I've just come back from a contract packer that wants to replace hand packing on its tray lines. They need a four-axis delta picking robot that hangs from a cell's roof, takes wrapped goods off a belt, turns them and sets them in trays. They run two shifts with their own fitters and pay for every spare.

**The work**
- Working circle 1100 mm across, with at least 220 mm of vertical travel.
- Payload 3 kg, tool included, lifted at up to 5 g. Items measure up to 180 mm square and turn at least half a turn either way.
- 100 picks a minute over 400 mm, placed within 0.5 mm.
- Tool flange to ISO 9409-1-31.5-4-M5, because they own the grippers.

**The cell**
- Three roof beams, drilled to our plan. Each takes one M16 bolt and one 8 mm dowel, with the bolts inside a 650 mm circle.
- No more than 1300 mm from the beams' underside to the flange's lowest working point.
- The beams are laid out for a robot of 100 kg at most.
- Their cabinets hold 200 V three-phase servo drives, and these stay.
- Dusty and sometimes splashed: IP54. No joint over the belt may need oiling.

**Safety and repair**
- A power cut must not drop the load. With the drives off, someone must be able to move the arms by hand.
- A damaged link below the drives has to be changed within ten minutes. Worn parts should be replaced singly, not as whole units.

**Our side**
We would build about 200 a year. Factory cost should stay under 14,000 euros without the control cabinet. We are a metal-cutting shop, and there are 30,000 euros for all tooling together.

# The design

**What 3 kg at 5 g asks of three arms**

The platform, with its share of rods and shaft, adds about 2 kg to the payload. Lifting 5 kg at 5 g takes 5 × 6 × 9.81 = 294 N. With 335 mm arms near level, that is 294 / 3 × 0.335 = 33 N m at each shoulder.

A hundred picks a minute leaves 0.6 s a cycle. With 0.1 s for gripping and releasing, each 400 mm stroke has 0.25 s. It peaks at 3.2 m/s and 26 m/s².

**Reaching the rim without losing a joint**

I put the work space from 700 to 950 mm below the shoulders. At the far lower rim an elbow's shoulder is √(707² + 950²) = 1184 mm from its platform joint. A 335 mm arm and a 900 mm forearm span 1235 mm.

Sideways, the rods lean asin(550 / 900) = 38°. With 800 mm forearms the span would be 1135 mm, too short for that rim.

Rod ends with closed bearings are the alternative, but common ones swing much less than 38° and need unscrewing. I choose 16 mm hardened stainless balls in open cups with dry acetal inserts. They need no oil. At each end of a forearm pair a spring pulls the cups on with 20 + 6.7 × 13.6 = 111 N. Each cup continues 1.5 mm straight past the ball's centre, so a pull along the rod can't lift it off.

**Turning the tool without carrying its motor**

A motor and reducer on the platform would add 2.4 kg and save about 0.5 kg of shaft, which is 112 N more at 5 g, and would need a moving cable. The fourth drive therefore stands upright in the base and turns the flange through a telescopic shaft with two universal joints.

Between joints the shaft must measure 696 mm at the top centre and √(946² + 550²) = 1094 mm at the lower rim. Its buffers meet at 689 and 1124 mm. The two shaft yokes' ears lie in one plane, so the joints' speed ripples cancel.

The motor's 3.8 N m peak through 5:1 gives 15 N m, with losses and a margin taken off. At 38° a trunnion carries 15 / cos 38° / 0.029 = 660 N. Its 5 mm lever bends the 6 mm pin at about 160 MPa. The pins are hardened and run in closed needle bearings that come greased.

Each half of the shaft is a pair of 15 × 3.5 mm carbon tubes, bonded in a block that guides the other pair in dry PEEK bushes. I estimate 160 N m/rad at the softest length, still to be tested.

**Shoulder drives that a fitter can open**

A 1.5 kW motor with 14.3 N m peak drives a 25:1 planetary reducer on the arm's own axis. This gives 300 N m, with losses and a margin taken off, and, at 4500 rpm, 1080°/s, or 6.3 m/s at the elbow. A 50:1 reducer would halve that to the 3.2 m/s the cycle already needs, and quadruple the rotor's reflected inertia.

That inertia, with shaft, clamp hub and brake disc, is about 0.00078 × 25² = 0.49 kg m². With the arm's 0.05 it takes 0.54 × 146 rad/s² = 79 N m at 5 g. Added to the load's 33 N m, this makes about 110 N m, well inside the peak.

Cycloidal reducers have less play but cost more, so the price aim settles on planetary ones. Their 3 arcmin is 0.29 mm at the elbow. The load's weight tends to keep the teeth on one side at rest.

A complete servo would save assembly time, but its brake or encoder is seldom sold singly. I build the motor from a stator and rotor kit, with a bought brake and encoder on our own rear shield. The 4 N m brake holds 100 N m at the shoulder, against an estimated 22 N m at most.

**One plate to set three axes**

A single cast base with its brackets would need a large pattern and an awkward machining set-up. A welded frame would warp. I use a 20 mm S235 plate cut by laser as a three-bladed pinwheel. The seats of all four drives are milled in one set-up, so they lie in one plane.

Each bracket is an A356 casting held by two dowels and four M10 screws. Two of those screws also hold a steel pad that takes the roof's M16 bolt and dowel.

**Light where it pays: arms and forearms**

A carbon upper arm could save only part of that 0.05 kg m², so it isn't worth its price. The arm is a hollow A356 casting with 4 mm walls, deep at the hub where bending is greatest and wide at the elbow to carry the 80 mm bar between the balls. Six M8 screws at 16 kN each hold 6 × 16,000 × 0.15 × 0.0315 = 454 N m by friction.

A stop on the brakes alone may put an estimated 520 N in one rod at the rim. The stud's 7 mm neck, 13.5 mm from the ball's centre, then sees 520 × 13.5 / 33.7 = 208 MPa. A 16 × 1 mm carbon tube of 100 GPa buckles at π² × 100,000 × 1331 / 900² = 1.6 kN.

**What 200 a year and little tooling decide**

Die-casting tools would use up the tooling money, and a steel core can't leave the arm's closed hollow. Brackets, arms and connector box are therefore sand cast, with draft and 2 mm of stock on cast faces that are machined. The arm's hub seat and elbow bore are cut in one set-up, which fixes its length.

Shields, covers and platform are milled from stock; caps, holders, blocks and most yokes start on the lathe. Only the cup inserts, 2400 a year, justify a mould.

**Cables that stay still**

All motors are fixed, so no cable flexes. Each arm motor's power and encoder cables rise through a 32 mm hole in bracket and plate and run to a connector box on top. Two rectangular connectors lead on to the cabinets. Three buttons under the box release one brake each from a 24 V supply that stays on. In a power cut that supply would fail too, and nobody could free a person caught by an arm. A 24 V, 1.2 Ah battery with its charger must therefore hang beside the cabinet in a sealed case; it isn't in the model yet. It must feed the buttons' line alone, so that the brakes still close when the power goes. At half its charge it would hold one 20 W brake open for 0.5 × 24 × 1.2 / 20 = 0.7 h. Lip seals, O-rings, glands and a foam gasket close the drives and the box.

**Building it and taking it apart**

Brackets and pads go on the plate first. Each reducer is held by four M6 screws of its own, so its motor comes off while the arm stays on. The fourth drive, the box and the cables follow, then the telescopic shaft and the platform. The forearms, bonded to length in a jig, come last.

To change a forearm, the fitter unhooks two springs and lifts the cups off. Inserts are drilled out and replaced singly. The shaft's bushes are slit and come off sideways once their cap is unscrewed.

**Check against the brief**

- Working circle 1100 mm: met. Travel: met, 250 mm.
- 3 kg at 5 g: met near the centre line, with 110 of 300 N m at a shoulder and 294 / 6 / cos 33° = 58 of 250 N in a rod; missed toward the rim. There the controller lowers the acceleration to keep each rod below 250 N. For 5 g out there, stronger ball joints must carry a higher rod force, still to be worked out; they may add moving mass.
- Half a turn either way: met, 360°. A 3 kg item 180 mm square has 0.016 kg m² and rings at √(160 / 0.016) / 2π = 16 Hz, so it must be turned gently; how fast it can turn and still settle within 0.5 mm is to be worked out.
- 100 picks a minute, and placing within 0.5 mm: to be tested.
- Tool flange: met, with four M5 threads and a 5 mm dowel hole on a 31.5 mm circle, and a 20 mm centring bore.
- Roof bolts: met, on a 579 mm circle with M16 threads and 8 mm dowel holes.
- Beams to lowest flange position: met, 167 + 950 + 23 = 1140 mm.
- Mass under 100 kg: met by estimate, 85 kg.
- 200 V drives: met in voltage. Whether they read these encoders and give the arm motors' 25 A peak is to be tested, once the packer has told us their type and ratings.
- IP54, and two shifts on dry joints: to be tested.
- No oiling over the belt: met. The needle bearings' grease life is to be tested.
- Power cut: met for holding; the stop at speed is to be tested. Moving by hand: met for one arm at a time while the 24 V supply is on, missed in a power cut until the buttons' battery is added; the effort is to be tested.
- Ten-minute link change: to be tested. Worn parts singly: met for inserts, bushes, brakes and encoders; missed for the telescopic shaft's bonded tubes and blocks, which are changed with the whole shaft. Screwed clamps, in larger blocks and yokes, must replace those bonds; their grip on the carbon is to be tested, also under the 2.2 kN of a caught platform (see below). Not shown for the pressed needle bearings and the bonded front motor bearings: a way to pull them must be worked out. Reducers are bought whole; their maker must be asked for single gears, bearings and seals.
- Cost and tooling: not costed; part prices and machining times must be set against the 14,000 euros, and patterns, mould and jigs against the 30,000, before release. Planetary reducers, sand castings, the laser-cut plate and metal arms serve the price aim, and sand casting also keeps the tooling low.

Three weak spots need a cure. The arms have no hard stops and rely on the controller's limits. Each bracket must get buffered stops, sized for an arm at full speed. With its rotor it then brings at least 0.54 × 18.85² / 2 = 96 J; buffers that take this within the reducer's 350 N m, and the room for their travel, are still to be worked out. A hard blow from the side can free a forearm. Clip-on steel cords must tie each rod to its arm and to the platform; their strength is to be tested. If the brakes are released under load, the shaft's buffers catch the platform with an estimated 2.2 kN. Each release button must also put resistors across its motor's windings, so that the arm sinks slowly; their size and the effort by hand are to be tested.

I haven't drawn any of these changes into the model below. I won't release it without the stronger ball joints, the shaft's screwed clamps, the stops, cords, resistors and the buttons' battery.

design.py (build123d, millimetres) builds the pieces and their assembly, and ends with product, the parts list, where each made piece names the folder of its shop programs. Its other words: bodies: what moves as one, the first standing still; joins: how the copies of a body hold; joints: a tree, each at 0 in the pose drawn; stops: copies that meet at the end of a range; loops: pins that close a linkage; couples: gears, screws, belts and cables; cables: drawn only; order: each copy with the way it comes from, and how far; show: about six seconds of the product at work; stands: false if it is held, hung or bolted down; mounted: what a wall, door or bench holds; yearly: how many are made in a year; spec: the ratings, loads, sizes and flows of such a product; drives: what moves each axis; tools: tool points with their payload; unit: two parts of one bought reducer or screw. Part 1 of 4:

FILE: design.py
"""Four-axis delta picking robot: 1100 mm working diameter, 3 kg payload, hung from a cell's roof."""
import math
from functools import cache

from build123d import *


# ---------------------------------------------------------------- axes and links
SHOULDER_R = 215  # from the centre line to the shoulder axes
UPPER_ARM, FOREARM, PLATFORM_R, PAIR = 335, 900, 58, 125  # PAIR: between the two rods of a forearm
AZIMUTHS = (180, 300, 60)
ARM_ANGLES = (15.5, 20.5, 19.5)  # down from the horizontal, as the robot stands
ARM_RANGE = (-40, 100)  # one arm's swing over the work space, a cylinder 1100 across from 700 to 950 below the shoulders
SHAFT_TURN = 7  # of the fourth axis, as the robot stands
STAGE_RATIO, WRIST_RATIO = 5, 5  # the arm reducers have two such stages

# ---------------------------------------------------------------- screws and fits
PITCH = {2: 0.4, 3: 0.5, 4: 0.7, 5: 0.8, 6: 1.0, 8: 1.25, 10: 1.5, 16: 2.0}
CLEAR = {2: 2.4, 3: 3.4, 4: 4.5, 5: 5.5, 6: 6.6, 8: 9, 10: 11, 16: 17.5}
HEAD = {2: (3.8, 1.5), 3: (5.5, 2.5), 4: (7, 3), 5: (8.5, 4), 6: (10, 5), 8: (13, 6), 10: (16, 8)}  # diameter, key
COUNTERSINK = {3: (6.8, 2), 5: (11.3, 3)}  # ISO 10642: mouth, key
GLAND_PITCH = 1.5
LEAD, SLIP, GRIP, BOND = 0.5, 0.04, 0.02, 0.08  # lead-in chamfer; play of a pilot; press; glue gap
REGISTER, NEEDLE_GRIP, SEAT_K5 = 0.1, 0.04, 0.01  # play of the motor's large registers; press of a drawn cup in light metal; of a ground bearing seat
CORD, GROOVE_W, GROOVE_DEPTH = 2, 2.75, 1.6  # O-rings are squeezed by a fifth
EDGE_BREAK = 0.3  # cut edges that a hand meets are broken by this in the programs, or the piece is tumbled
DRAFT, CAST_STOCK = 1.2, 2  # CAST_STOCK: on cast faces that are machined

# ---------------------------------------------------------------- base; heights from the shoulder axes
PLATE_Z, PLATE_T, PLATE_REACH, PLATE_CORNER = 130, 20, 290, 6
PLATE_SKIM, BLADE_SEAT, BLADE_SEAT_R, PAD_SEAT_X = 1.5, (135, 15), 40, 247  # milled seats under each blade, and on its end
BLADE_NEAR, BLADE_FAR = 55, 155  # each blade of the plate lies between these, beside its arm's plane
BOLT_X, BOLT_W = (165, 270), (70, 140)  # bracket screws: from the centre line, and from the arm's plane
BASE_DOWEL, BASE_DOWEL_L, BASE_DOWEL_IN, DOWEL_PLAY, BRACKET_TAP = 8, 20, 10, 0.03, 19
PAD_L, PAD_W, PAD_T, PAD_CORNER, PAD_SINK_D, PAD_SINK, ROOF_THREAD = 100, 40, 20, 4, 18, 13, 16
PAD_DOWEL_AT = (0, 17)  # a reamed hole for the roof's dowel
EYE_AT, EYE_THREAD = (110, -130), 10  # three eye bolts lift the robot, between the roof beams
SEAT_W = 80  # the reducer's seat, from the arm's plane
BRACKET_HALF, BRACKET_LOW, BRACKET_T, BRACKET_CORNER = 77, 71, 25, 10
FLANGE_Y, GUSSET_IN, GUSSET_FOOT, CAST_FLOOR, CAST_FILLET = 102, 68, -22, 2, 4
SEAT_HALF, SEAT_CORNER = 66.5, 11
ZERO_PIN, ZERO_AT = 6, (54, 29)  # a gauge pin through arm and bracket holds the arm level while its encoder is zeroed
CABLE_HOLE, CABLE_W, CABLE_X = 32, 105, (5, -9)  # the motor cables rise through bracket and plate
CLAMP_AT, CLAMP, CLAMP_SPAN = (0, 95), (14, 42, 17), 24  # holds the first motor's cables half-way to the box
PLATE_EARTH_AT = (155, -10)  # a strap from the connector box earths the base

# ---------------------------------------------------------------- arm drive; z runs from the arm toward the motor
SQUARE, SQUARE_CORNER, PILOT, PILOT_L, DRIVE_PCD = 130, 14, 110, 4, 145  # 130 mm servo flange
NOSE_L, ADAPTER_L, OUTPUT_W, OUTPUT_SEAL = 29, 51, 45, 8  # reducer: nose, square body, output face from the arm's plane, seal
OUTPUT_D, OUTPUT_PCD, OUTPUT_TAP, ARM_DOWEL, ARM_DOWEL_L = 80, 63, 13, 6, 16  # the reducer's output flange
RING_D, SUN_D, MAIN_BEARING = 86, 21, (70, 100, 13)  # ring gear, suns, crossed roller bearing
REDUCER_BOLTS, REDUCER_SINK_D, REDUCER_SINK, REDUCER_TAP, REDUCER_DOWEL_AT = (68, 114), 11, 13, 15, (57, -34)  # they hold it while its motor is off
DOWEL_SLOT = (8, ARM_DOWEL + SLIP)  # in the bracket, pointing at the axis: the reducer's nose centres it, and its dowel only clocks it
OUTPUT_RECESS, OUTPUT_PLUG = (40, 6), (18, 3)  # the grease plug shows through the arm's hub
MOTOR_W = SEAT_W + ADAPTER_L
SHIELD_T, SPIGOT_L, FRAME_L, REAR_T = 14, 3, 123, 15
NOTCH, NOTCH_R, RIB_R = 43, 8, 4  # the frame's corners are open for the flange screws
TIE_AT, TIE_SINK_D, TIE_SINK, TIE_TAP = (58, 33), 10, 6, 14
STATOR_D, STATOR_Z, STACK_L, WINDING_L, FRAME_BORE = 115, 29, 40, 9, 111
STATOR_GRIP, STATOR_PIN, STATOR_PIN_SINK = 0.1, (4, 10), 0.5  # shrunk into the warmed frame, and pinned under the rating plate
FRONT_O_RING, REAR_O_RING, CAP_O_RING = 116, 112, 68  # in the shields' faces, inside their screws
ROTOR_D, ROTOR_BORE, AIR_GAP = 69, 36, 0.6
FRONT_BEARING, FRONT_BEARING_Z, FRONT_BOSS, FRONT_SHOULDER = (25, 52, 15), 8, 66, 45  # 6205-2Z, bonded in its seat
SEAL, SEAL_GRIP, SEAL_SEAT, SEAL_WEB = (25, 40, 7), 0.2, 8.5, (30, 2.5)  # open toward the gears, its back pressed against a web
SEAL_NOSE, SEAL_RAMP = 22.5, 3  # the cone on the shaft that leads the seal's lip on
REAR_BEARING, WAVE_SPRING, REAR_SEAT_L, REAR_HOLE = (12, 28, 8), (21, 27, 2), 12, 20  # 6001-2Z, floating on a wave spring
SHAFT_END, SHAFT_OUT, SHAFT_COLLAR, SHAFT_SHOULDER, SHAFT_WAIST = 19, 27, 40, 31, 22
SHAFT_STEP, HUB_FLOAT = 5.5, 1.5  # the drive end's shoulder, from the flange; the hubs of reducer and brake stand clear of their shoulders
DRIVE_KEY, BRAKE_KEY = (6, 16, 3.5, 2.8), (5, 12, 3, 2.3)  # DIN 6885 A: width, length, depth in the shaft and in the hub
# The brake gives 100 N m at the shoulder, over four times what holds the load. Closing at speed, it stops 3 kg at 5.5 g, with 520 N at most in a rod.
BRAKE_D, BRAKE_L, BRAKE_SEAT, BRAKE_PCD, BRAKE_TAP, BRAKE_LEADS = 87, 42.3, 14, 72, 10, 25
BRAKE_FLANGE, BRAKE_DISC, BRAKE_PLATE, BRAKE_GAP, BRAKE_SLEEVE, BRAKE_HUB, BRAKE_HUB_L = 6, 6, 5, 0.2, 8, 24, 18
ENCODER_D, ENCODER_L, ENCODER_PCD, ENCODER_SHAFT, ENCODER_SHAFT_L, ENCODER_TAP = 46, 24, 54, 9, 20, 7
CAP_D, CAP_L, CAP_EDGE, CAP_FLAT, CAP_FLAT_L = 94, 51, 3, 44, 30
CAP_BORE, CAP_END, CAP_BOSS_L, CAP_PCD, CAP_FOOT, CAP_SCALLOP, CAP_TAP = 66, 4, 5, 82, 12, 11, 10
POWER_THREAD, POWER_Z, SIGNAL_THREAD, SIGNAL_Z = 20, 106, 16, 32  # sockets: along the frame, along the cap
TERMINAL_COVER, TERMINAL_CORNER, TERMINAL_Z = (62, 62, 6), 4, 92  # carries the power socket, over a window in the frame
TERMINAL_WINDOW, TERMINAL_SEAL, TERMINAL_BOLTS, TERMINAL_TAP, BRAKE_CONNECTOR, BRAKE_CONNECTOR_AT = (30, 50), 52, (50, 50), 7, (8, 16, 5), (10, -6)
FRAME_EARTH_AT, EARTH_SEAT, EARTH_SINK, EARTH_ROOM = (-20, -3), 10, 2, 4  # the frame's own earth screw, on a bare seat under the cover
RATING_PLATE, RATING_Z, ENCODER_PLATE = (58, 37, 0.5), 34, (32, 16, 0.5)
FRAME_END = SHIELD_T + FRAME_L
BRAKE_Z = FRAME_END - SPIGOT_L
CAP_Z = FRAME_END + REAR_T
REAR_BEARING_Z = BRAKE_Z + REAR_SEAT_L - WAVE_SPRING[2] - REAR_BEARING[2]
BRAKE_HUB_Z = BRAKE_Z - BRAKE_FLANGE - BRAKE_GAP / 2 - BRAKE_HUB_L  # the brake stands lifted
KEYS = [(SHAFT_END, DRIVE_KEY, 3 + DRIVE_KEY[1] / 2 - SHAFT_OUT), (BRAKE_SEAT, BRAKE_KEY, BRAKE_HUB_Z + BRAKE_HUB_L / 2)]  # seat, key, its middle

# ---------------------------------------------------------------- upper arm; x along it, y up, z toward the motor
HUB_D, HUB_HALF, HUB_W, DISH_D, DISH_DEPTH, HUB_HOLE = 108, 18, 30, 84, 14, 30  # HUB_W: the hub lies beside the arm's plane
TIP_D, TIP_HALF, ARM_EDGE, ARM_BLEND = 30, 40, 5, 2
TIP_END, TIP_NOSE = 21, 6  # the elbow's ends taper, to clear the leaning rods
ARM_ROWS = [(30, -39, 38, -16, 16), (70, -30, 38, -16, 15), (115, -24, 37, -19, 13), (160, -21, 34, -24, 11), (205, -18, 29, -32, 9),
            (250, -16, 24, -43, 8), (295, -15, 19, -57, 8), (UPPER_ARM, -14, 14, -68, 8)]  # x, underside, top, the two sides
ARM_WALL, CORE_FROM, CORE_TO, CORE_END_R, CORE_HOLE, CORE_HOLE_X, CORE_PLUG_L = 4, 60, 322, 2.5, 16, 95, 4
BAR_D, STUD_TAP = 18, 16

# ---------------------------------------------------------------- ball joints and forearms
BALL_D, STUD_THREAD, STUD_THREAD_L, STUD_RELIEF, STUD_ROOT = 16, 8, 14, (6.2, 2), 0.5
STUD_COLLAR, STUD_COLLAR_L, STUD_FLATS, STUD_CONE, STUD_NECK, STUD_BLEND = 14, 4, 12, 5, 7, 2
STUD_L = PAIR / 2 - TIP_HALF
CUP_D, CUP_TAPER, NECK_D, BOSS_D, SLEEVE_D, HOLDER_L = 26, 30, 13, 16, 20, 85
CUP_LIP, CUP_FLAT_TO = 1.5, 15  # the cup's wall goes on straight past the ball's centre, so that no force along the rod lifts it off
BOSS_Z, SLEEVE_Z, PIVOT_Z = 30, 50, 38
SOCKET_L, ROD_WALL = 30, 1
INSERT_D, STEM_HOLE, STEM_SINK, STEM_PLAY, STEM_HEAD, BALL_PLAY = 20, 4, 7, 0.15, 1, 0.12
ROD_FLOAT = 1  # room under the tube's lower end, so that the bonding jig sets the forearm's length
ROD_D, ROD_L = 16, FOREARM - 2 * (HOLDER_L - SOCKET_L) - ROD_FLOAT
PIVOT_D, PIVOT_HOLE, PIVOT_L, E_CLIP, E_CLIP_GROOVE = 4, 4.1, 34, (3.2, 7, 0.6), 0.7  # DIN 6799
SPOOL_D, SPOOL_L, SPOOL_ROOT, SPOOL_GROOVE, SPOOL_PLAY = 11, 7, 7, 3, 0.2
SPOOL_X = BOSS_D / 2 + SPOOL_PLAY + SPOOL_L / 2
WIRE_D, HOOK_TAIL, STIRRUP_LEG, STIRRUP_VEE, KNEE_R, NOSE_R = 2.5, 3, 18, 35, 6, 4
SPRING_D, SPRING_WIRE, SPRING_COILS = 14, 2, 12

# ---------------------------------------------------------------- platform and spindle
PLATFORM_T, PLATFORM_BAR, PLATFORM_STEP, PLATFORM_BLEND = 18, 16, 14, 6
WINDOW_X, WINDOW_L, WINDOW_W = 38, 52, 22
SPINDLE_BEARING, SPINDLE_SEAT, SPINDLE_HOLE, SPACER_L = (17, 40, 17.5), 16, 35, 2.5  # 3203-2RS, double row, angular contact
RETAINER_D, RETAINER_T, RETAINER_BORE, RETAINER_RELIEF, RETAINER_PCD, RETAINER_TAP = 58, 4, 23, 0.5, 48, 8
NIP = 0.25  # the retainer stands off the platform, so that it clamps the outer ring
SPINDLE_COLLAR, SPINDLE_PITCH, NUT_D, NUT_T = 22, 1, 28, 7.4
TOOL_D, TOOL_Z, TOOL_T = 40, -23, 9
TOOL_PCD, TOOL_BORE, TOOL_BORE_L, TOOL_DOWEL = 31.5, 20, 5, 5  # ISO 9409-1-31.5-4-M5

# ---------------------------------------------------------------- fourth axis
UPPER_JOINT_Z, LOWER_JOINT_Z = 55, 59  # universal joints: above the shoulders, above the platform's balls
EAR_D, EAR_GAP, EAR_W, EAR_R, EAR_ROOT = 42, 21, 15, 6, 22
NEEDLE, NEEDLE_END, CROSS_T, CROSS_CORNER, CROSS_PLAY, TRUNNION_L = (6, 10, 9), 0.5, 14, 3, 0.2, 14  # BK0609
EAR_LIP, EAR_PASS, EAR_LEAD, TRUNNION_FLOOR = 0.8, 6.5, 0.8, 3.6  # each cup is pressed against a lip, each trunnion against a floor
THRUST_WASHER, WASHER_SEAT, WASHER_SINK = (6.1, 12, 1), 11.91, 0.5  # pressed into the cross
HUB_YOKE_L, YOKE_DISC_T, YOKE_HUB_D = 41, 5, 24
YOKE_BORE, YOKE_BORE_L, YOKE_PIN, YOKE_PIN_Z = 14, 17, 5, 33  # the reducer's shaft, and a spring pin to ISO 8752
SHAFT_YOKE, TUBE_D, TUBE_L, TUBE_AT = (44, 19, 45), 15, 600, 12
# The torque twists each pair of tubes from its yoke to its block, and bends all four between the blocks, so half of their plies lie at 45 degrees
# and half lengthwise. Twist alone leaves 320 N m/rad; with the bending the shaft has 240 as it stands, and 160 at the least.
TUBE_WALL, YOKE_SOCKET_L = 3.5, 21
BLOCK_D, BLOCK_L, BLOCK_CAP_T = 44, 42, 4
BLOCK_SOCKET_L, TUBE_PASS, BUSH, BUSH_SLIT = 32, 15.75, (15.03, 17, 20), 1
BUFFER = (TUBE_D - SEAL_GRIP, 18.5, 6)  # rings on the upper tubes cushion the shaft as it shuts
CATCH = (*BUFFER[:2], 60)  # sleeves between the blocks catch a falling platform and its load with less than 2.5 kN
BLOCK_Z = SHAFT_YOKE[2] - YOKE_SOCKET_L + TUBE_L - BLOCK_SOCKET_L
STROKE = (SHAFT_YOKE[2] + BUFFER[2] + BLOCK_CAP_T + BLOCK_L + BLOCK_Z, 2 * BLOCK_Z - CATCH[2])  # joint to joint, shut and drawn out
MOUNT_D, MOUNT_L, MOUNT_FLOOR, MOUNT_SPIGOT, MOUNT_SPIGOT_L, MOUNT_ROOM, MOUNT_PCD = 104, 24, 8, 74, 5, 62, 90
WRIST_SQUARE, WRIST_PILOT, WRIST_PCD, WRIST_GEAR_L, WRIST_ADAPTER_L, WRIST_SHAFT_L = 60, 40, 52, 47, 24, 35  # planetary reducer of size 60
WRIST_MOTOR_L, WRIST_MOTOR_PCD, WRIST_MOTOR_PILOT, WRIST_MOTOR_SHAFT, WRIST_MOTOR_SHAFT_L = 135, 70, 50, 14, 30  # 60 mm servo flange
WRIST_Z = PLATE_Z - MOUNT_L + MOUNT_FLOOR

# ---------------------------------------------------------------- connector box and battery
BOX_AT, BOX_LIFT = (90, -95), 40  # its middle on the base, and its height above the plate
BOX_L, BOX_W, BOX_H, BOX_CORNER = 276, 70, 56, 6
BOX_WALL, BOX_FLOOR, BOX_BOSS, FOOT_TAP = 5, 5, 12, 12
LID_T, GASKET_T, GASKET_SET, LID_SPACER_D, LID_TAP = 3, 3, 2, 7, 10  # spacers stop the foam at two thirds of its thickness
LID_SCREWS = [(x, y) for x in (-130, 0, 130) for y in (-28, 28)]
BOX_FEET = LID_SCREWS[:4]  # blind holes under four of the lid's bosses
OUTLET_X, OUTLET_Z, OUTLET_HOLE, OUTLET_FLANGE, OUTLET_SCREWS = (-88, 88), 27, (60, 16), (82, 23), 72
POWER_GLAND, WRIST_GLAND, POWER_GLAND_X, POWER_GLAND_Z = 20, 16, (58, 22, 96, -22), 38  # in the rear wall, for motors 1 to 4
SIGNAL_GLAND, SIGNAL_GLAND_X, SIGNAL_GLAND_Z = 12, (77, -43, 115, 40), 15
BATTERY_GLAND = (-117, -11)
EARTH_AT, LID_STUD_AT = [(20, -14), (118, -8)], (0, 8)  # a screw for the supply's earth, one for the lid's strap, and that strap's stud
BOX_STRAP_AT, STRAP_ANGLE = LID_SCREWS[-1], 140  # the base's strap is screwed under one of the lid's bosses
EARTH_Z, EARTH_BOSS, EARTH_TAP, EARTH_WASHER, EARTH_LUG_T, LID_STUD, EARTH_NUT = 13, 14, 8, (4.3, 8, 0.8), 0.8, (4, 10), (7, 3.2)
BUTTON_X, BUTTON_Y, BUTTON_THREAD, BUTTON_PITCH = (54, 78, 102), -8, 12, 1  # brake release
BOARD, BOARD_AT, BOARD_HOLES, BOARD_CORNER = (88, 38, 1.6), (-60, 3), (80, 30), 2
BOARD_Z, BOARD_BOSS, BOARD_TAP = 20, 9, 8
BOARD_PLUGS = {"control": (-21, -13), "buttons": (4, -13), "battery": (-26, 13), "brakes": (14, 13)}
POST_AT, POST_W, POST_L = (-62, -105), 25, 105
POST_SCREWS, POST_TAP, BATTERY_SCREW_Z = [(-5, -5), (5, 5)], 13, (47, 93)
BATTERY_BOX, BATTERY_Z = (66, 40, 74), 70
POWER_CABLE, WRIST_CABLE, SIGNAL_CABLE, BATTERY_CABLE = 12.5, 8, 6, 4  # over their screens and sheaths

UP, DOWN = (Align.CENTER, Align.CENTER, Align.MIN), (Align.CENTER, Align.CENTER, Align.MAX)
UNDER = Rot(180, 0, 0)


# ================================================================ features
def sin(a):
    return math.sin(math.radians(a))


def cos(a):
    return math.cos(math.radians(a))


def tan(a):
    return math.tan(math.radians(a))


def circle_of(pcd, count, start=0):
    return [(pcd / 2 * cos(start + 360 * k / count), pcd / 2 * sin(start + 360 * k / count)) for k in range(count)]


def turned(point, angle):
    return (point[0] * cos(angle) - point[1] * sin(angle), point[0] * sin(angle) + point[1] * cos(angle))


def on_top(points, z):
    return Locations(*[Pos(x, y, z) for x, y in points])


def underneath(points, z):
    return Locations(*[Pos(x, y, z) * UNDER for x, y in points])


def facing(point, normal):
    return Plane(point, z_dir=normal).location


def drill_depth(pitch, depth):
    return depth + 2 * pitch


def bore(d, depth, lead=0):
    """A hole down from the current places, with a lead-in chamfer."""
    Cylinder(d / 2, depth, align=DOWN, mode=Mode.SUBTRACT)
    if lead:
        Cone(d / 2, d / 2 + lead, lead, align=DOWN, mode=Mode.SUBTRACT)


def tapped(d, depth):
    """A blind tapped hole with its core hole."""
    bore(d, depth)
    bore(round(d - PITCH[d] + 0.01, 1), drill_depth(PITCH[d], depth))


def o_ring_groove(inside):
    """Into the face at the current place."""
    with BuildPart(mode=Mode.PRIVATE) as groove:
        Cylinder(inside / 2 + GROOVE_W, GROOVE_DEPTH, align=DOWN)
        Cylinder(inside / 2, GROOVE_DEPTH, align=DOWN, mode=Mode.SUBTRACT)
    add(groove.part, mode=Mode.SUBTRACT)


def countersunk(d, depth):
    bore(CLEAR[d], depth, (COUNTERSINK[d][0] - CLEAR[d]) / 2)


def broken(profile):
    """The corners (diameter, z) of a turned profile; a third figure is a chamfer at that corner."""
    points = []
    for k, (d, z, *edge) in enumerate(profile):
        if not edge:
            points.append((d, z))
            continue
        for other in (profile[k - 1], profile[(k + 1) % len(profile)]):
            length = math.hypot((other[0] - d) / 2, other[1] - z)
            points.append((d + (other[0] - d) * edge[0] / length, z + (other[1] - z) * edge[0] / length))
    return points


def half_section(profile):
    with BuildSketch(Plane.XZ) as section:
        Polygon(*[(d / 2, z) for d, z in broken(profile)], align=None)
    return section.sketch


def rectangle(length, width, corner):
    return [(x * length / 2, y * width / 2, corner) for x, y in ((1, -1), (1, 1), (-1, 1), (-1, -1))]


def corners_of(length, width):
    return [corner[:2] for corner in rectangle(length, width, 0)]


def rounded_outline(corners):
    """A flat outline through corners (x, y, radius)."""
    with BuildSketch() as outline:
        Polygon(*[c[:2] for c in corners], align=None)
        for x, y, r in corners:
            if r:
                fillet(outline.vertices().sort_by_distance((x, y, 0))[0], r)
    return outline.sketch


def make_ring(inside, outside, length, edge=0):
    with BuildPart() as ring:
        Cylinder(outside / 2, length, align=UP)
        if edge:
            chamfer(ring.edges().filter_by(GeomType.CIRCLE), edge)
        Cylinder(inside / 2, length, align=UP, mode=Mode.SUBTRACT)
    return ring.part


# ================================================================ base
PLATE_OUTLINE = [(*turned(p, a), PLATE_CORNER) for a in AZIMUTHS for p in (
    (PLATE_REACH, -BLADE_FAR), (PLATE_REACH, -BLADE_NEAR), ((BLADE_FAR + BLADE_NEAR * sin(30)) / cos(30), -BLADE_NEAR))]
PAD_AT = (BOLT_X[1], -sum(BOLT_W) / 2)
PLATE_BOLTS = [turned((x, -w), a) for a in AZIMUTHS for x in BOLT_X for w in BOLT_W]
PLATE_DOWELS = [turned((SHOULDER_R, -w), a) for a in AZIMUTHS for w in BOLT_W]
PLATE_ROOF = [turned(PAD_AT, a) for a in AZIMUTHS]
PLATE_CABLES = [turned((SHOULDER_R, -CABLE_W), a) for a in AZIMUTHS]
PLATE_EYES = [turned(EYE_AT, a) for a in AZIMUTHS]
PLATE_FEET = [(BOX_AT[0] + x, BOX_AT[1] + y) for x, y in BOX_FEET]
PLATE_POST = [(POST_AT[0] + x, POST_AT[1] + y) for x, y in POST_SCREWS]
MOUNT_SCREWS = circle_of(MOUNT_PCD, 4, 45)
PLATE_DOWEL_HOLE = BASE_DOWEL_L - BASE_DOWEL_IN + 1
PLATE_TOP, PAD_Z, MOUNT_SEAT = PLATE_T - PLATE_SKIM, PLATE_T - 2 * PLATE_SKIM, MOUNT_D + 2


def make_base_plate():
    """A pinwheel of three blades, each carrying a drive bracket; origin in the plane of their seats."""
    with BuildPart() as plate:
        extrude(Pos(0, 0, -PLATE_SKIM) * rounded_outline(PLATE_OUTLINE), PLATE_T)
        with BuildSketch():
            Circle(MOUNT_SEAT / 2)
            with Locations(*[Rot(0, 0, a) * Pos(BLADE_SEAT[0], -BLADE_SEAT[1]) for a in AZIMUTHS]):
                RectangleRounded(PLATE_REACH, PLATE_REACH, BLADE_SEAT_R, align=(Align.MIN, Align.MAX))
        extrude(amount=-PLATE_SKIM, mode=Mode.SUBTRACT)
        with Locations(*[Rot(0, 0, a) * Pos(PAD_SEAT_X, PAD_AT[1], PAD_Z) for a in AZIMUTHS]):
            Box(2 * PAD_W, 2 * PAD_L, PLATE_SKIM, align=(Align.MIN, Align.CENTER, Align.MIN), mode=Mode.SUBTRACT)
        for points, d in ((PLATE_BOLTS, CLEAR[10]), (PLATE_ROOF, CLEAR[ROOF_THREAD]), (PLATE_FEET + PLATE_POST, CLEAR[6]),
                          (PLATE_CABLES, CABLE_HOLE), (PLATE_EYES, EYE_THREAD), (MOUNT_SCREWS + [CLAMP_AT], 6)):
            with on_top(points, PLATE_TOP):
                bore(d, PLATE_T)
        with on_top([PLATE_EARTH_AT], PLATE_TOP):
            tapped(4, EARTH_TAP)
        with underneath(PLATE_DOWELS, 0):
            bore(BASE_DOWEL + DOWEL_PLAY, PLATE_DOWEL_HOLE, LEAD)
        with underneath([(0, 0)], 0):
            bore(MOUNT_SPIGOT, PLATE_T, LEAD)
    return plate.part


PAD_OUTLINE = rectangle(PAD_W, PAD_L, PAD_CORNER)
PAD_SCREWS = [(0, -w - PAD_AT[1]) for w in BOLT_W]


def make_mount_pad():
    """Bears on a roof beam and takes its M16 bolt and its dowel."""
    with BuildPart() as pad:
        extrude(rounded_outline(PAD_OUTLINE), PAD_T)
        with on_top([(0, 0)], PAD_T):
            bore(ROOF_THREAD, PAD_T)
        with on_top(PAD_SCREWS, PAD_T):
            bore(CLEAR[10], PAD_T)
            bore(PAD_SINK_D, PAD_SINK)
        with on_top([PAD_DOWEL_AT], PAD_T):
            bore(BASE_DOWEL, PAD_T, LEAD)
    return pad.part


DRIVE_SCREWS = circle_of(DRIVE_PCD, 4, 45)
REDUCER_SCREWS = corners_of(*REDUCER_BOLTS)
DOWEL_SLOT_DEPTH, DOWEL_SLOT_ANGLE = ARM_DOWEL_L / 2 + 1, math.degrees(math.atan2(REDUCER_DOWEL_AT[1], REDUCER_DOWEL_AT[0]))
BRACKET_H = BLADE_FAR - SEAT_W
BRACKET_BOLTS = [(x - SHOULDER_R, w - SEAT_W) for x in BOLT_X for w in BOLT_W]
BRACKET_DOWELS = [(0, w - SEAT_W) for w in BOLT_W]
SEAT_OUTLINE = [(SEAT_HALF, -2 * BRACKET_LOW, 0), (SEAT_HALF, SEAT_HALF, SEAT_CORNER),
                (-SEAT_HALF, SEAT_HALF, SEAT_CORNER), (-SEAT_HALF, -2 * BRACKET_LOW, 0)]


def bracket_casting():
    """The bracket as cast, with stock on its top face: a plate, a flange and two gussets."""
    top = PLATE_Z + CAST_STOCK + (BRACKET_T + BRACKET_H) * tan(1)
    with BuildPart() as casting:
        with BuildSketch(Plane.XY.offset(-BRACKET_T)):
            add(rounded_outline([(BRACKET_HALF, -BRACKET_LOW, BRACKET_CORNER), (BRACKET_HALF, top, 0),
                                 (-BRACKET_HALF, top, 0), (-BRACKET_HALF, -BRACKET_LOW, BRACKET_CORNER)]))
        extrude(amount=BRACKET_T + BRACKET_H, taper=1)
        with BuildSketch(Plane.YZ):
            Polygon((-2 * BRACKET_LOW, CAST_FLOOR), (GUSSET_FOOT, CAST_FLOOR), (FLANGE_Y, BRACKET_H),
                    (FLANGE_Y, BRACKET_H + 1), (-2 * BRACKET_LOW, BRACKET_H + 1), align=None)
        extrude(amount=BRACKET_HALF + 1, both=True, mode=Mode.SUBTRACT)
        with BuildPart(mode=Mode.SUBTRACT) as room:
            with BuildSketch(Plane.XY.offset(CAST_FLOOR)):
                with Locations((0, FLANGE_Y)):
                    Rectangle(2 * GUSSET_IN, 2 * PLATE_Z, align=(Align.CENTER, Align.MAX))
            extrude(amount=BRACKET_H + 2 * CAST_FILLET, taper=-1)
            fillet(room.edges(), CAST_FILLET)
    return casting.part


def make_drive_bracket():
    """Origin on the shoulder axis, at the reducer's seat; y is up."""
    with BuildPart() as bracket:
        add(bracket_casting())
        split(bisect_by=Plane((0, PLATE_Z, 0), z_dir=(0, 1, 0)), keep=Keep.BOTTOM)
        extrude(rounded_outline(SEAT_OUTLINE), CAST_FLOOR + CAST_FILLET, mode=Mode.SUBTRACT)
        bore(PILOT, BRACKET_T, LEAD)
        with on_top(DRIVE_SCREWS, 0):
            bore(8, BRACKET_T)
        with on_top(REDUCER_SCREWS, 0):
            tapped(6, REDUCER_TAP)
        with BuildSketch():
            with Locations(REDUCER_DOWEL_AT):
                SlotOverall(*DOWEL_SLOT, rotation=DOWEL_SLOT_ANGLE)
        extrude(amount=-DOWEL_SLOT_DEPTH, mode=Mode.SUBTRACT)
        chamfer(bracket.edges(Select.LAST).group_by(Axis.Z)[-1], LEAD)
        with on_top([ZERO_AT], 0):
            bore(ZERO_PIN, BRACKET_T)
        with Locations(*[facing((x, PLATE_Z, z), (0, 1, 0)) for x, z in BRACKET_BOLTS]):
            tapped(10, BRACKET_TAP)
        with Locations(*[facing((x, PLATE_Z, z), (0, 1, 0)) for x, z in BRACKET_DOWELS]):
            bore(BASE_DOWEL - GRIP, BASE_DOWEL_IN + 1, LEAD)
        with Locations(facing((0, PLATE_Z, CABLE_W - SEAT_W), (0, 1, 0))):
            bore(CABLE_HOLE, PLATE_Z - FLANGE_Y + 1)
    return bracket.part


# ================================================================ arm reducer, bought; origin at its seat
OUTPUT_Z = OUTPUT_W - SEAT_W
MAIN_BEARING_Z = -NOSE_L + OUTPUT_SEAL
ARM_SCREWS = circle_of(OUTPUT_PCD, 6)
ARM_DOWEL_AT = (0, OUTPUT_PCD / 2)
SQUARE_OUTLINE = rectangle(SQUARE, SQUARE, SQUARE_CORNER)


def keyed_bore(d, key, depth):
    bore(d, depth)
    Box(key[0], d / 2 + key[3], depth, align=(Align.CENTER, Align.MIN, Align.MAX), mode=Mode.SUBTRACT)


def planets(z, length):
    """Three planet wheels on their pins."""
    with on_top(circle_of((RING_D + SUN_D) / 2, 3, 90), z):
        Cylinder((RING_D - SUN_D) / 4 - 0.3, length, align=UP)
        Cylinder(6, 2, align=DOWN)


def make_reducer_housing():
    with BuildPart() as housing:
        extrude(rounded_outline(SQUARE_OUTLINE), ADAPTER_L)
        revolve(half_section([(0, 0), (0, -NOSE_L), (PILOT - SLIP, -NOSE_L, 1), (PILOT - SLIP, 0)]), Axis.Z)
        shoulder = MAIN_BEARING_Z + MAIN_BEARING[2]
        revolve(half_section([(0, -NOSE_L), (MAIN_BEARING[1], -NOSE_L), (MAIN_BEARING[1], shoulder), (RING_D, shoulder),
                              (RING_D, ADAPTER_L - PILOT_L - 1), (PILOT, ADAPTER_L - PILOT_L - 1), (PILOT, ADAPTER_L), (0, ADAPTER_L)]), Axis.Z, mode=Mode.SUBTRACT)
        with on_top([(0, 0)], ADAPTER_L):
            bore(PILOT + 2 * GROOVE_W, GROOVE_DEPTH)
        with on_top(DRIVE_SCREWS, ADAPTER_L):
            bore(CLEAR[8], ADAPTER_L)
        with on_top(REDUCER_SCREWS, ADAPTER_L):
            bore(CLEAR[6], ADAPTER_L)
            bore(REDUCER_SINK_D, REDUCER_SINK)
        with underneath([REDUCER_DOWEL_AT], 0):
            bore(ARM_DOWEL - GRIP, ARM_DOWEL_L / 2, LEAD)
        with BuildSketch(Plane.YZ.offset(SQUARE / 2)):  # the plug over the clamp hub's screw
            with Locations((0, ADAPTER_L - 19)):
                Circle(9)
                Circle(7, mode=Mode.SUBTRACT)
                RegularPolygon(3.5, 6)
        extrude(amount=-3, mode=Mode.SUBTRACT)
    return housing.part


def make_reducer_output():
    with BuildPart() as output:
        top, floor = MAIN_BEARING_Z + MAIN_BEARING[2], OUTPUT_Z + OUTPUT_RECESS[1]
        revolve(half_section([(0, floor), (OUTPUT_RECESS[0], floor), (OUTPUT_RECESS[0], OUTPUT_Z), (OUTPUT_D - SLIP, OUTPUT_Z, LEAD),
                              (OUTPUT_D - SLIP, MAIN_BEARING_Z), (MAIN_BEARING[0], MAIN_BEARING_Z), (MAIN_BEARING[0], top), (0, top)]), Axis.Z)
        planets(top + 1, 13)
        with underneath(ARM_SCREWS, OUTPUT_Z):
            bore(8, OUTPUT_TAP)
        with underneath([ARM_DOWEL_AT], OUTPUT_Z):
            bore(ARM_DOWEL - GRIP, ARM_DOWEL_L / 2)
    return output.part


def make_output_plug():
    """The head of the grease plug."""
    with BuildPart() as plug:
        revolve(half_section([(0, 0), (OUTPUT_PLUG[0], 0), (*OUTPUT_PLUG, LEAD), (0, OUTPUT_PLUG[1])]), Axis.Z)
        with BuildSketch(Plane.XY.offset(1)):
            RegularPolygon(3, 6, major_radius=False)
        extrude(amount=OUTPUT_PLUG[1], mode=Mode.SUBTRACT)
    return plug.part


def make_reducer_stage():
    """The first stage's carrier with the second stage's sun."""
    with BuildPart() as stage:
        revolve(half_section([(0, -7), (SUN_D, -7), (SUN_D, 7), (RING_D - 14, 7), (RING_D - 14, 11), (0, 11)]), Axis.Z)
        planets(12, 8)
    return stage.part


def make_reducer_input():
    with BuildPart() as sun:
        top = ADAPTER_L - SHAFT_STEP - HUB_FLOAT
        revolve(half_section([(0, 12), (SUN_D, 12), (SUN_D, 21), (38, 21), (38, top), (0, top)]), Axis.Z)
        with on_top([(0, 0)], top):
            keyed_bore(SHAFT_END, DRIVE_KEY, SHAFT_OUT - SHAFT_STEP)
    return sun.part


# ================================================================ arm motor
TIE_SCREWS = [turned(TIE_AT, a) for a in (0, 90, 180, 270)]
FRAME_OUTLINE = [(*turned(p[:2], a), p[2]) for a in (0, 90, 180, 270)
                 for p in ((SQUARE / 2, NOTCH, RIB_R), (NOTCH, NOTCH, NOTCH_R), (NOTCH, SQUARE / 2, RIB_R))]
BRAKE_SCREWS = circle_of(BRAKE_PCD, 3, 270)
CAP_SCREWS = circle_of(CAP_PCD, 4, 45)
ENCODER_SCREWS = circle_of(ENCODER_PCD, 2)
FRONT_BOSS_Z = FRONT_BEARING_Z + FRONT_BEARING[2]
SEAL_FLOOR = SEAL_SEAT - PILOT_L
WEB_TOP = SEAL_FLOOR + SEAL_WEB[1]


def spigot(d, length):
    """A round register up from the current place, with a lead-in."""
    Cylinder(d / 2, length - LEAD, align=UP)
    with Locations((0, 0, length - LEAD)):
        Cone(d / 2, d / 2 - LEAD, LEAD, align=UP)


def make_front_shield():
    """The motor's flange; origin on its mounting face."""
    with BuildPart() as shield:
        extrude(rounded_outline(SQUARE_OUTLINE), SHIELD_T)
        with underneath([(0, 0)], 0):
            spigot(PILOT - SLIP, PILOT_L)
        with on_top([(0, 0)], SHIELD_T):
            spigot(STATOR_D + SLIP - REGISTER, SPIGOT_L)
            Cylinder(FRONT_BOSS / 2, FRONT_BOSS_Z - SHIELD_T, align=UP)
            o_ring_groove(FRONT_O_RING)
        with on_top([(0, 0)], FRONT_BOSS_Z):
            bore(FRONT_BEARING[1] + GRIP, FRONT_BEARING[2], LEAD)
            bore(FRONT_SHOULDER, FRONT_BOSS_Z - WEB_TOP)
            bore(SEAL_WEB[0], FRONT_BOSS_Z + PILOT_L)
        with underneath([(0, 0)], -PILOT_L):
            bore(SEAL[1], SEAL_SEAT, LEAD)
        with underneath(DRIVE_SCREWS, 0):
            bore(CLEAR[8], SHIELD_T)
        with underneath(TIE_SCREWS, 0):
            bore(CLEAR[5], SHIELD_T)
            bore(TIE_SINK_D, TIE_SINK)
    return shield.part


STATOR_SEAT = STATOR_Z + STACK_L - SHIELD_T
FRAME_BORE_PROFILE = [(STATOR_D + SLIP + 2 * LEAD, 0), (STATOR_D + SLIP, LEAD), (STATOR_D + SLIP, STATOR_SEAT - STACK_L - 1), (STATOR_D - STATOR_GRIP, STATOR_SEAT - STACK_L),
                      (STATOR_D - STATOR_GRIP, STATOR_SEAT), (FRAME_BORE, STATOR_SEAT), (FRAME_BORE, FRAME_L - LEAD), (FRAME_BORE + 2 * LEAD, FRAME_L)]
STATOR_PIN_Z = STATOR_SEAT - STACK_L / 2
TERMINAL_SCREWS = corners_of(*TERMINAL_BOLTS)
TERMINAL_STRAIGHT = TERMINAL_WINDOW[1] - TERMINAL_WINDOW[0]


def earth_slot():
    """Room for the earth screw and its lug, from the side of the window to its middle."""
    with BuildSketch() as slot:
        SlotCenterPoint((FRAME_EARTH_AT[0] / 2, FRAME_EARTH_AT[1]), FRAME_EARTH_AT, EARTH_SEAT)
    return slot.sketch


def make_motor_frame():
    """A length of extrusion, bored for the stator; the leads of stator and brake come out through a window in its top, beside the earth screw's bare seat."""
    top = Plane((0, SQUARE / 2, TERMINAL_Z), x_dir=(-1, 0, 0), z_dir=(0, 1, 0))
    with BuildPart() as frame:
        extrude(rounded_outline(FRAME_OUTLINE), FRAME_L)
        revolve(half_section([(0, 0), *FRAME_BORE_PROFILE, (0, FRAME_L)]), Axis.Z, mode=Mode.SUBTRACT)
        with underneath(TIE_SCREWS, 0):
            tapped(5, TIE_TAP)
        with on_top(TIE_SCREWS, FRAME_L):
            tapped(5, TIE_TAP)
        with Locations(facing((SQUARE / 2, 0, STATOR_PIN_Z), (1, 0, 0))):
            bore(STATOR_PIN[0], SQUARE / 4)
        with BuildSketch(top):
            SlotCenterToCenter(TERMINAL_STRAIGHT, TERMINAL_WINDOW[0], rotation=90)
        extrude(amount=-SQUARE / 4, mode=Mode.SUBTRACT)
        extrude(top * earth_slot(), -EARTH_SINK, mode=Mode.SUBTRACT)
        with Locations(top), on_top([FRAME_EARTH_AT], -EARTH_SINK):
            tapped(4, EARTH_TAP)
        with Locations(top), on_top(TERMINAL_SCREWS, 0):
            tapped(3, TERMINAL_TAP)
    return frame.part


TERMINAL_OUTLINE = rectangle(*TERMINAL_COVER[:2], TERMINAL_CORNER)
POWER_AT = (0, POWER_Z - TERMINAL_Z)


def make_terminal_cover():
    """Takes the power socket on the bench, and is wired before it is screwed down; origin over the window, y toward the encoder."""
    with BuildPart() as cover:
        extrude(rounded_outline(TERMINAL_OUTLINE), TERMINAL_COVER[2])
        chamfer(cover.edges().group_by(Axis.Z)[-1], LEAD)
        with underneath([(0, 0)], 0):
            o_ring_groove(TERMINAL_SEAL)
        extrude(earth_slot(), EARTH_ROOM, mode=Mode.SUBTRACT)
        with on_top([POWER_AT], TERMINAL_COVER[2]):
            bore(POWER_THREAD, TERMINAL_COVER[2])
        with on_top(TERMINAL_SCREWS, TERMINAL_COVER[2]):
            bore(CLEAR[3], TERMINAL_COVER[2])
    return cover.part


def make_brake_connector():
    """A keyed plug in its socket, as mated."""
    with BuildPart() as connector:
        Box(*BRAKE_CONNECTOR, align=DOWN)
    return connector.part


def make_rear_shield():
    """Carries the brake inside and the encoder outside; origin on the frame's end."""
    with BuildPart() as shield:
        extrude(rounded_outline(FRAME_OUTLINE), REAR_T)
        with underneath([(0, 0)], 0):
            spigot(FRAME_BORE - REGISTER, SPIGOT_L)
            o_ring_groove(REAR_O_RING)
        with on_top([(0, 0)], REAR_T):
            spigot(CAP_BORE - REGISTER, CAP_BOSS_L)
            o_ring_groove(CAP_O_RING)
        with underneath([(0, 0)], -SPIGOT_L):
            bore(REAR_BEARING[1], REAR_SEAT_L, LEAD)
            bore(REAR_HOLE, SPIGOT_L + REAR_T + CAP_BOSS_L)
        with underneath(BRAKE_SCREWS, -SPIGOT_L):
            tapped(4, BRAKE_TAP)
        with on_top(TIE_SCREWS, REAR_T):
            bore(CLEAR[5], REAR_T)
            bore(TIE_SINK_D, TIE_SINK)
        with on_top(CAP_SCREWS, REAR_T):
            tapped(4, CAP_TAP)
        with on_top(ENCODER_SCREWS, REAR_T + CAP_BOSS_L):
            tapped(3, ENCODER_TAP)
    return shield.part


SHAFT_TAIL = CAP_Z + CAP_BOSS_L + ENCODER_SHAFT_L
FRONT_SEAT, REAR_SEAT = FRONT_BEARING[0] + SEAT_K5, REAR_BEARING[0] + SEAT_K5
MOTOR_SHAFT_PROFILE = [
    (0, -SHAFT_OUT), (SHAFT_END, -SHAFT_OUT, LEAD), (SHAFT_END, -SHAFT_STEP), (SEAL_NOSE, -SHAFT_STEP), (FRONT_SEAT, SEAL_RAMP - SHAFT_STEP),
    (FRONT_SEAT, FRONT_BOSS_Z), (SHAFT_SHOULDER, FRONT_BOSS_Z), (SHAFT_SHOULDER, STATOR_Z - 4), (SHAFT_COLLAR, STATOR_Z - 4),
    (SHAFT_COLLAR, STATOR_Z), (ROTOR_BORE - SLIP, STATOR_Z), (ROTOR_BORE - SLIP, STATOR_Z + STACK_L + 1, LEAD),
    (SHAFT_WAIST, STATOR_Z + STACK_L + 1), (SHAFT_WAIST, BRAKE_HUB_Z - HUB_FLOAT, LEAD), (BRAKE_SEAT, BRAKE_HUB_Z - HUB_FLOAT), (BRAKE_SEAT, REAR_BEARING_Z, 0.2),
    (REAR_SEAT, REAR_BEARING_Z), (REAR_SEAT, CAP_Z - 1, LEAD), (ENCODER_SHAFT, CAP_Z - 1), (ENCODER_SHAFT, SHAFT_TAIL, LEAD), (0, SHAFT_TAIL)]


def make_motor_shaft():
    """Origin at the motor's mounting face; one key drives the reducer, the other the brake."""
    with BuildPart() as shaft:
        revolve(half_section(MOTOR_SHAFT_PROFILE), Axis.Z)
        for seat, (width, length, sink, _), z in KEYS:
            with BuildSketch(Plane.ZX.offset(seat / 2)):
                with Locations((z, 0)):
                    SlotOverall(length, width - GRIP)
            extrude(amount=-sink, mode=Mode.SUBTRACT)
    return shaft.part


CAP_PROFILE = [(CAP_BORE, 0, LEAD), (CAP_D, 0), (CAP_D, CAP_L, CAP_EDGE), (0, CAP_L), (0, CAP_L - CAP_END), (CAP_BORE, CAP_L - CAP_END)]


def make_encoder_cap():
    with BuildPart() as cap:
        revolve(half_section(CAP_PROFILE), Axis.Z)
        with BuildSketch(Plane.XY.offset(CAP_FOOT)):
            with PolarLocations(CAP_PCD / 2 + CAP_SCALLOP / 2, 4, 45):
                SlotCenterToCenter(CAP_SCALLOP, CAP_SCALLOP)
        extrude(amount=CAP_L, mode=Mode.SUBTRACT)
        with on_top(CAP_SCREWS, CAP_FOOT):
            bore(CLEAR[4], CAP_FOOT)
        with Locations(facing((0, CAP_FLAT, SIGNAL_Z), (0, 1, 0))):
            bore(SIGNAL_THREAD, CAP_D / 4)
        with Locations((0, CAP_FLAT, SIGNAL_Z - CAP_FLAT_L / 2)):
            Box(CAP_D, CAP_D, CAP_L, align=(Align.CENTER, Align.MIN, Align.MIN), mode=Mode.SUBTRACT)
    return cap.part


RATING_OUTLINE, ENCODER_PLATE_OUTLINE = rectangle(*RATING_PLATE[:2], 2), rectangle(*ENCODER_PLATE[:2], 2)


def make_rating_plate():
    with BuildPart() as plate:
        extrude(rounded_outline(RATING_OUTLINE), RATING_PLATE[2])
    return plate.part


def make_encoder_plate():
    with BuildPart() as plate:
        extrude(rounded_outline(ENCODER_PLATE_OUTLINE), ENCODER_PLATE[2])
    return plate.part


def make_stator_stack():
    """The pin's hole is drilled through the frame's, once the stack has cooled in its seat."""
    with BuildPart() as stack:
        add(make_ring(ROTOR_D + 2 * AIR_GAP, STATOR_D, STACK_L))
        with PolarLocations(ROTOR_D / 2, 12):  # slot mouths
            Box(8, 3, STACK_L, align=UP, mode=Mode.SUBTRACT)
        with Locations(facing((SQUARE / 2, 0, STACK_L / 2), (1, 0, 0))):
            bore(STATOR_PIN[0], STATOR_PIN[1] + STATOR_PIN_SINK)
    return stack.part


def make_stator_winding():
    """One potted end winding."""
    with BuildPart() as winding:
        revolve(half_section([(ROTOR_D + 8, 0), (STATOR_D - 8, 0), (STATOR_D - 8, WINDING_L, 3), (ROTOR_D + 8, WINDING_L, 3)]), Axis.Z)
    return winding.part


def make_magnet_rotor():
    with BuildPart() as rotor:
        add(make_ring(ROTOR_BORE, ROTOR_D, STACK_L))
        with PolarLocations(ROTOR_D / 2, 10):  # gaps between the magnets
            Box(7, 2, STACK_L, align=UP, mode=Mode.SUBTRACT)
    return rotor.part


def make_brake_body():
    """Flange and coil body; origin on the mounting face, z toward the stator."""
    with BuildPart() as body:
        coil = BRAKE_FLANGE + BRAKE_DISC + BRAKE_PLATE + BRAKE_GAP
        Cylinder(BRAKE_D / 2, BRAKE_FLANGE, align=UP)
        with on_top([(0, 0)], coil):
            Cylinder(BRAKE_D / 2, BRAKE_L - coil, align=UP)
        chamfer(body.edges().group_by(Axis.Z)[-1], 1)
        with on_top(BRAKE_SCREWS, 0):
            Cylinder(BRAKE_SLEEVE / 2, coil, align=UP)
        with on_top(BRAKE_SCREWS, BRAKE_L):
            bore(4.3, BRAKE_L)
        with on_top([(0, 0)], BRAKE_L):
            bore(BRAKE_HUB + 1, BRAKE_L)
    return body.part


def make_brake_armature():
    with BuildPart() as plate:
        add(make_ring(BRAKE_HUB + 1, BRAKE_D - 1, BRAKE_PLATE))
        with on_top(BRAKE_SCREWS, BRAKE_PLATE):
            bore(BRAKE_SLEEVE + 0.4, BRAKE_PLATE)
    return plate.part

def make_brake_disc():
    with BuildPart() as disc:
        Cylinder((BRAKE_PCD - BRAKE_SLEEVE) / 2 - 1, BRAKE_DISC, align=UP)
        Cylinder(BRAKE_HUB / 2, BRAKE_HUB_L, align=UP)
        with on_top([(0, 0)], BRAKE_HUB_L):
            keyed_bore(BRAKE_SEAT, BRAKE_KEY, BRAKE_HUB_L)
    return disc.part


ENCODER_BOARD_SCREWS = circle_of(ENCODER_D - 6, 2, 45)


def make_encoder_body():
    with BuildPart() as body:
        Cylinder(ENCODER_D / 2, ENCODER_L, align=UP)
        with BuildSketch():
            SlotCenterToCenter(ENCODER_PCD, 8)
        extrude(amount=2.5)
        with on_top(ENCODER_SCREWS, 2.5):
            bore(CLEAR[3], 2.5)
        with on_top([(0, 0)], ENCODER_L):
            bore(ENCODER_D - 4, ENCODER_L - 4)
            bore(16.2, ENCODER_L)
        with on_top(ENCODER_BOARD_SCREWS, ENCODER_L):
            Cylinder(2.6, ENCODER_L - 4, align=DOWN)
            bore(2, 6)
    return body.part


def make_encoder_disc():
    with BuildPart() as disc:
        revolve(half_section([(ENCODER_SHAFT, 0.5), (16, 0.5), (16, 18), (ENCODER_D - 13, 18), (ENCODER_D - 13, ENCODER_SHAFT_L + 1),
                              (0, ENCODER_SHAFT_L + 1), (0, ENCODER_SHAFT_L), (ENCODER_SHAFT, ENCODER_SHAFT_L)]), Axis.Z)
    return disc.part


def make_encoder_board():
    with BuildPart() as board:
        Cylinder(ENCODER_D / 2, 1.6, align=UP)
        with Locations((0, 0, 1.6)):
            Box(9, 9, 1.2, align=UP)
        with Locations((0, 14, 1.6)):  # the keyed socket for its lead
            Box(14, 6, 5, align=UP)
        with on_top(ENCODER_BOARD_SCREWS, 1.6):
            bore(CLEAR[2], 1.6)
    return board.part


def make_socket(thread, barrel):
    """A screw-in round socket; origin on the wall."""
    with BuildPart() as socket:
        Cylinder(thread / 2, 8, align=DOWN)
        with BuildSketch():
            RegularPolygon((thread + 4) / 2, 6, major_radius=False)
        extrude(amount=4)
        Cylinder(barrel / 2, 16, align=UP)
    return socket.part


def make_angled_plug(barrel, d, height, tail_d, tail_l):
    """Origin on the socket's wall; the cable leaves along x."""
    with BuildPart() as plug:
        revolve(half_section([(barrel, 5), (d, 5, 1), (d, 16, 1), (d - 4, 16), (d - 4, height, 3), (0, height), (0, 16), (barrel, 16)]), Axis.Z)
        with Locations(facing((0, 0, height - tail_d / 2 - 2), (1, 0, 0))):
            Cylinder(tail_d / 2 - 1.5, tail_l - 10, align=UP)
        with BuildSketch(Plane.YZ.offset(tail_l)):
            with Locations((0, height - tail_d / 2 - 2)):
                RegularPolygon(tail_d / 2, 8)
        extrude(amount=-12)
    return plug.part


POWER_PLUG, SIGNAL_PLUG = (23, 34, 39, 22, 50), (14, 23, 44, 14, 30)


# ================================================================ upper arm
def arm_section(x, low, high, near, far, edge):
    """The beam's section: a rounded box whose top and underside fall away from the parting at z = 0."""
    fall_near, fall_far = -near * tan(DRAFT), far * tan(DRAFT)
    return Plane.YZ.offset(x) * rounded_outline([(high, 0, 0), (high - fall_far, far, edge), (low + fall_far, far, edge),
                                                 (low, 0, 0), (low + fall_near, near, edge), (high - fall_near, near, edge)])


def arm_row(x):
    a, b = next((a, b) for a, b in zip(ARM_ROWS, ARM_ROWS[1:]) if x <= b[0])
    return [p + (q - p) * (x - a[0]) / (b[0] - a[0]) for p, q in zip(a, b)]


CORE_HOLE_Y = arm_row(CORE_HOLE_X)[1]
OUTPUT_FACE = OUTPUT_W - HUB_W
TIP_NEAR, TIP_FAR = -HUB_W - TIP_HALF, -HUB_W + TIP_HALF
DISH_FLOOR, DISH_CORNER = DISH_DEPTH - HUB_HALF, 2


def drafted_barrel(d, near, far):
    return half_section([(0, near), (d + 2 * near * tan(DRAFT), near), (d, 0), (d - 2 * far * tan(DRAFT), far), (0, far)])


def tip_section(stock):
    near, far, end = TIP_NEAR + TIP_NOSE, TIP_FAR - TIP_NOSE, TIP_END - stock * (TIP_D - TIP_END) / TIP_NOSE
    return half_section([(0, TIP_NEAR - stock), (end, TIP_NEAR - stock), (TIP_D + 2 * near * tan(DRAFT), near), (TIP_D, 0),
                         (TIP_D - 2 * far * tan(DRAFT), far), (end, TIP_FAR + stock), (0, TIP_FAR + stock)])


@cache
def arm_skin(stock):
    """The arm's outside as cast, with stock on the faces of hub and tip."""
    with BuildPart() as skin:
        loft([arm_section(*row, ARM_EDGE) for row in ARM_ROWS])
        revolve(drafted_barrel(HUB_D, -HUB_HALF - stock, HUB_HALF + stock), Axis.Z)
        fillet(skin.edges(Select.NEW), ARM_BLEND)
        revolve(Pos(UPPER_ARM, 0) * tip_section(stock), Axis((UPPER_ARM, 0, 0), (0, 0, 1)))
    return skin.part


@cache
def arm_room():
    """The cored hollow of the beam, with its neck to the elbow bar's bore."""
    rows = [arm_row(CORE_FROM), *ARM_ROWS[2:-1], arm_row(CORE_TO)]
    with BuildPart() as room:
        loft([arm_section(x, low + ARM_WALL, high - ARM_WALL, near + ARM_WALL, far - ARM_WALL, 3.5) for x, low, high, near, far in rows])
        fillet(room.faces().sort_by(Axis.X)[0].edges(), CORE_END_R)
        with BuildSketch(Plane.YZ.offset(CORE_TO - 2)):
            with Locations((0, -HUB_W)):
                RectangleRounded(BAR_D - 8, TIP_HALF, 3)
        extrude(amount=UPPER_ARM - CORE_TO + 2)
    return room.part


def make_upper_arm():
    """A hollow casting that tapers in height and widens toward the elbow; origin in the middle of the hub."""
    with BuildPart() as arm:
        add(arm_skin(0))
        add(arm_room(), mode=Mode.SUBTRACT)
        with underneath([(0, 0)], -HUB_HALF):
            bore(DISH_D, DISH_DEPTH)
        fillet(arm.edges(Select.LAST).filter_by(GeomType.CIRCLE).sort_by(Axis.Z)[-1], DISH_CORNER)
        with on_top([(0, 0)], HUB_HALF):
            bore(OUTPUT_D, HUB_HALF - OUTPUT_FACE, LEAD)
            bore(HUB_HOLE, 2 * HUB_HALF)
        with on_top(ARM_SCREWS, OUTPUT_FACE):
            bore(CLEAR[8], 2 * HUB_HALF)
        with on_top([ARM_DOWEL_AT], OUTPUT_FACE):
            bore(ARM_DOWEL + GRIP, 2 * HUB_HALF)
        with on_top([ZERO_AT], HUB_HALF):
            bore(ZERO_PIN, 2 * HUB_HALF)
        with on_top([(UPPER_ARM, 0)], TIP_FAR):
            bore(BAR_D, 2 * TIP_HALF, LEAD)
        with Locations(facing((CORE_HOLE_X, CORE_HOLE_Y - 3, 0), (0, -1, 0))):
            bore(CORE_HOLE, 12)
    return arm.part


BAR_PROFILE = [(0, -TIP_HALF), (BAR_D - BOND, -TIP_HALF, LEAD), (BAR_D - BOND, TIP_HALF, LEAD), (0, TIP_HALF)]


def make_elbow_bar():
    with BuildPart() as bar:
        revolve(half_section(BAR_PROFILE), Axis.Z)
        with Locations(Pos(0, 0, TIP_HALF), Pos(0, 0, -TIP_HALF) * UNDER):
            tapped(STUD_THREAD, STUD_TAP)
    return bar.part


def make_core_plug():
    """A cup that closes the core's hole."""
    with BuildPart() as plug:
        revolve(half_section([(0, 1 - CORE_PLUG_L), (CORE_HOLE - 2, 1 - CORE_PLUG_L), (CORE_HOLE - 2, 0), (CORE_HOLE + 0.09, 0),
                              (CORE_HOLE + 0.09, -CORE_PLUG_L, LEAD), (0, -CORE_PLUG_L)]), Axis.Z)
    return plug.part


# ================================================================ ball joints and forearms
STUD_SHANK = [(0, -STUD_THREAD_L), (STUD_THREAD, -STUD_THREAD_L, 0.8), (STUD_THREAD, -STUD_RELIEF[1]), (STUD_RELIEF[0], -STUD_RELIEF[1]),
              (STUD_RELIEF[0], 0), (STUD_COLLAR, 0), (STUD_COLLAR, STUD_COLLAR_L), (STUD_NECK, STUD_COLLAR_L + STUD_CONE)]
STUD_BLEND_Z = STUD_L - math.sqrt((BALL_D / 2 + STUD_BLEND) ** 2 - (STUD_NECK / 2 + STUD_BLEND) ** 2)
STUD_BLEND_ANGLE = math.degrees(math.atan2(STUD_NECK / 2 + STUD_BLEND, STUD_BLEND_Z - STUD_L))  # from the ball's pole


def make_ball_stud():
    """Origin on the collar's seat."""
    with BuildPart() as stud:
        with BuildSketch(Plane.XZ) as section:
            with BuildLine():
                shank = Polyline((0, STUD_L + BALL_D / 2), *[(d / 2, z) for d, z in broken(STUD_SHANK)], (STUD_NECK / 2, STUD_BLEND_Z))
                ball = CenterArc((0, STUD_L), BALL_D / 2, 90, -STUD_BLEND_ANGLE)
                TangentArc(shank @ 1, ball @ 1, tangent=(0, 1))
            make_face()
            fillet(section.vertices().filter_by_position(Axis.X, STUD_RELIEF[0] / 2 - 0.01, STUD_RELIEF[0] / 2 + 0.01), STUD_ROOT)
        revolve(axis=Axis.Z)
        with Locations(*[(side * (STUD_FLATS + STUD_COLLAR) / 2, 0, 0) for side in (-1, 1)]):
            Box(STUD_COLLAR, STUD_COLLAR, STUD_COLLAR_L + STUD_CONE, align=UP, mode=Mode.SUBTRACT)
    return stud.part


CUP_TANGENT = (CUP_D * cos(CUP_TAPER), CUP_D / 2 * sin(CUP_TAPER))
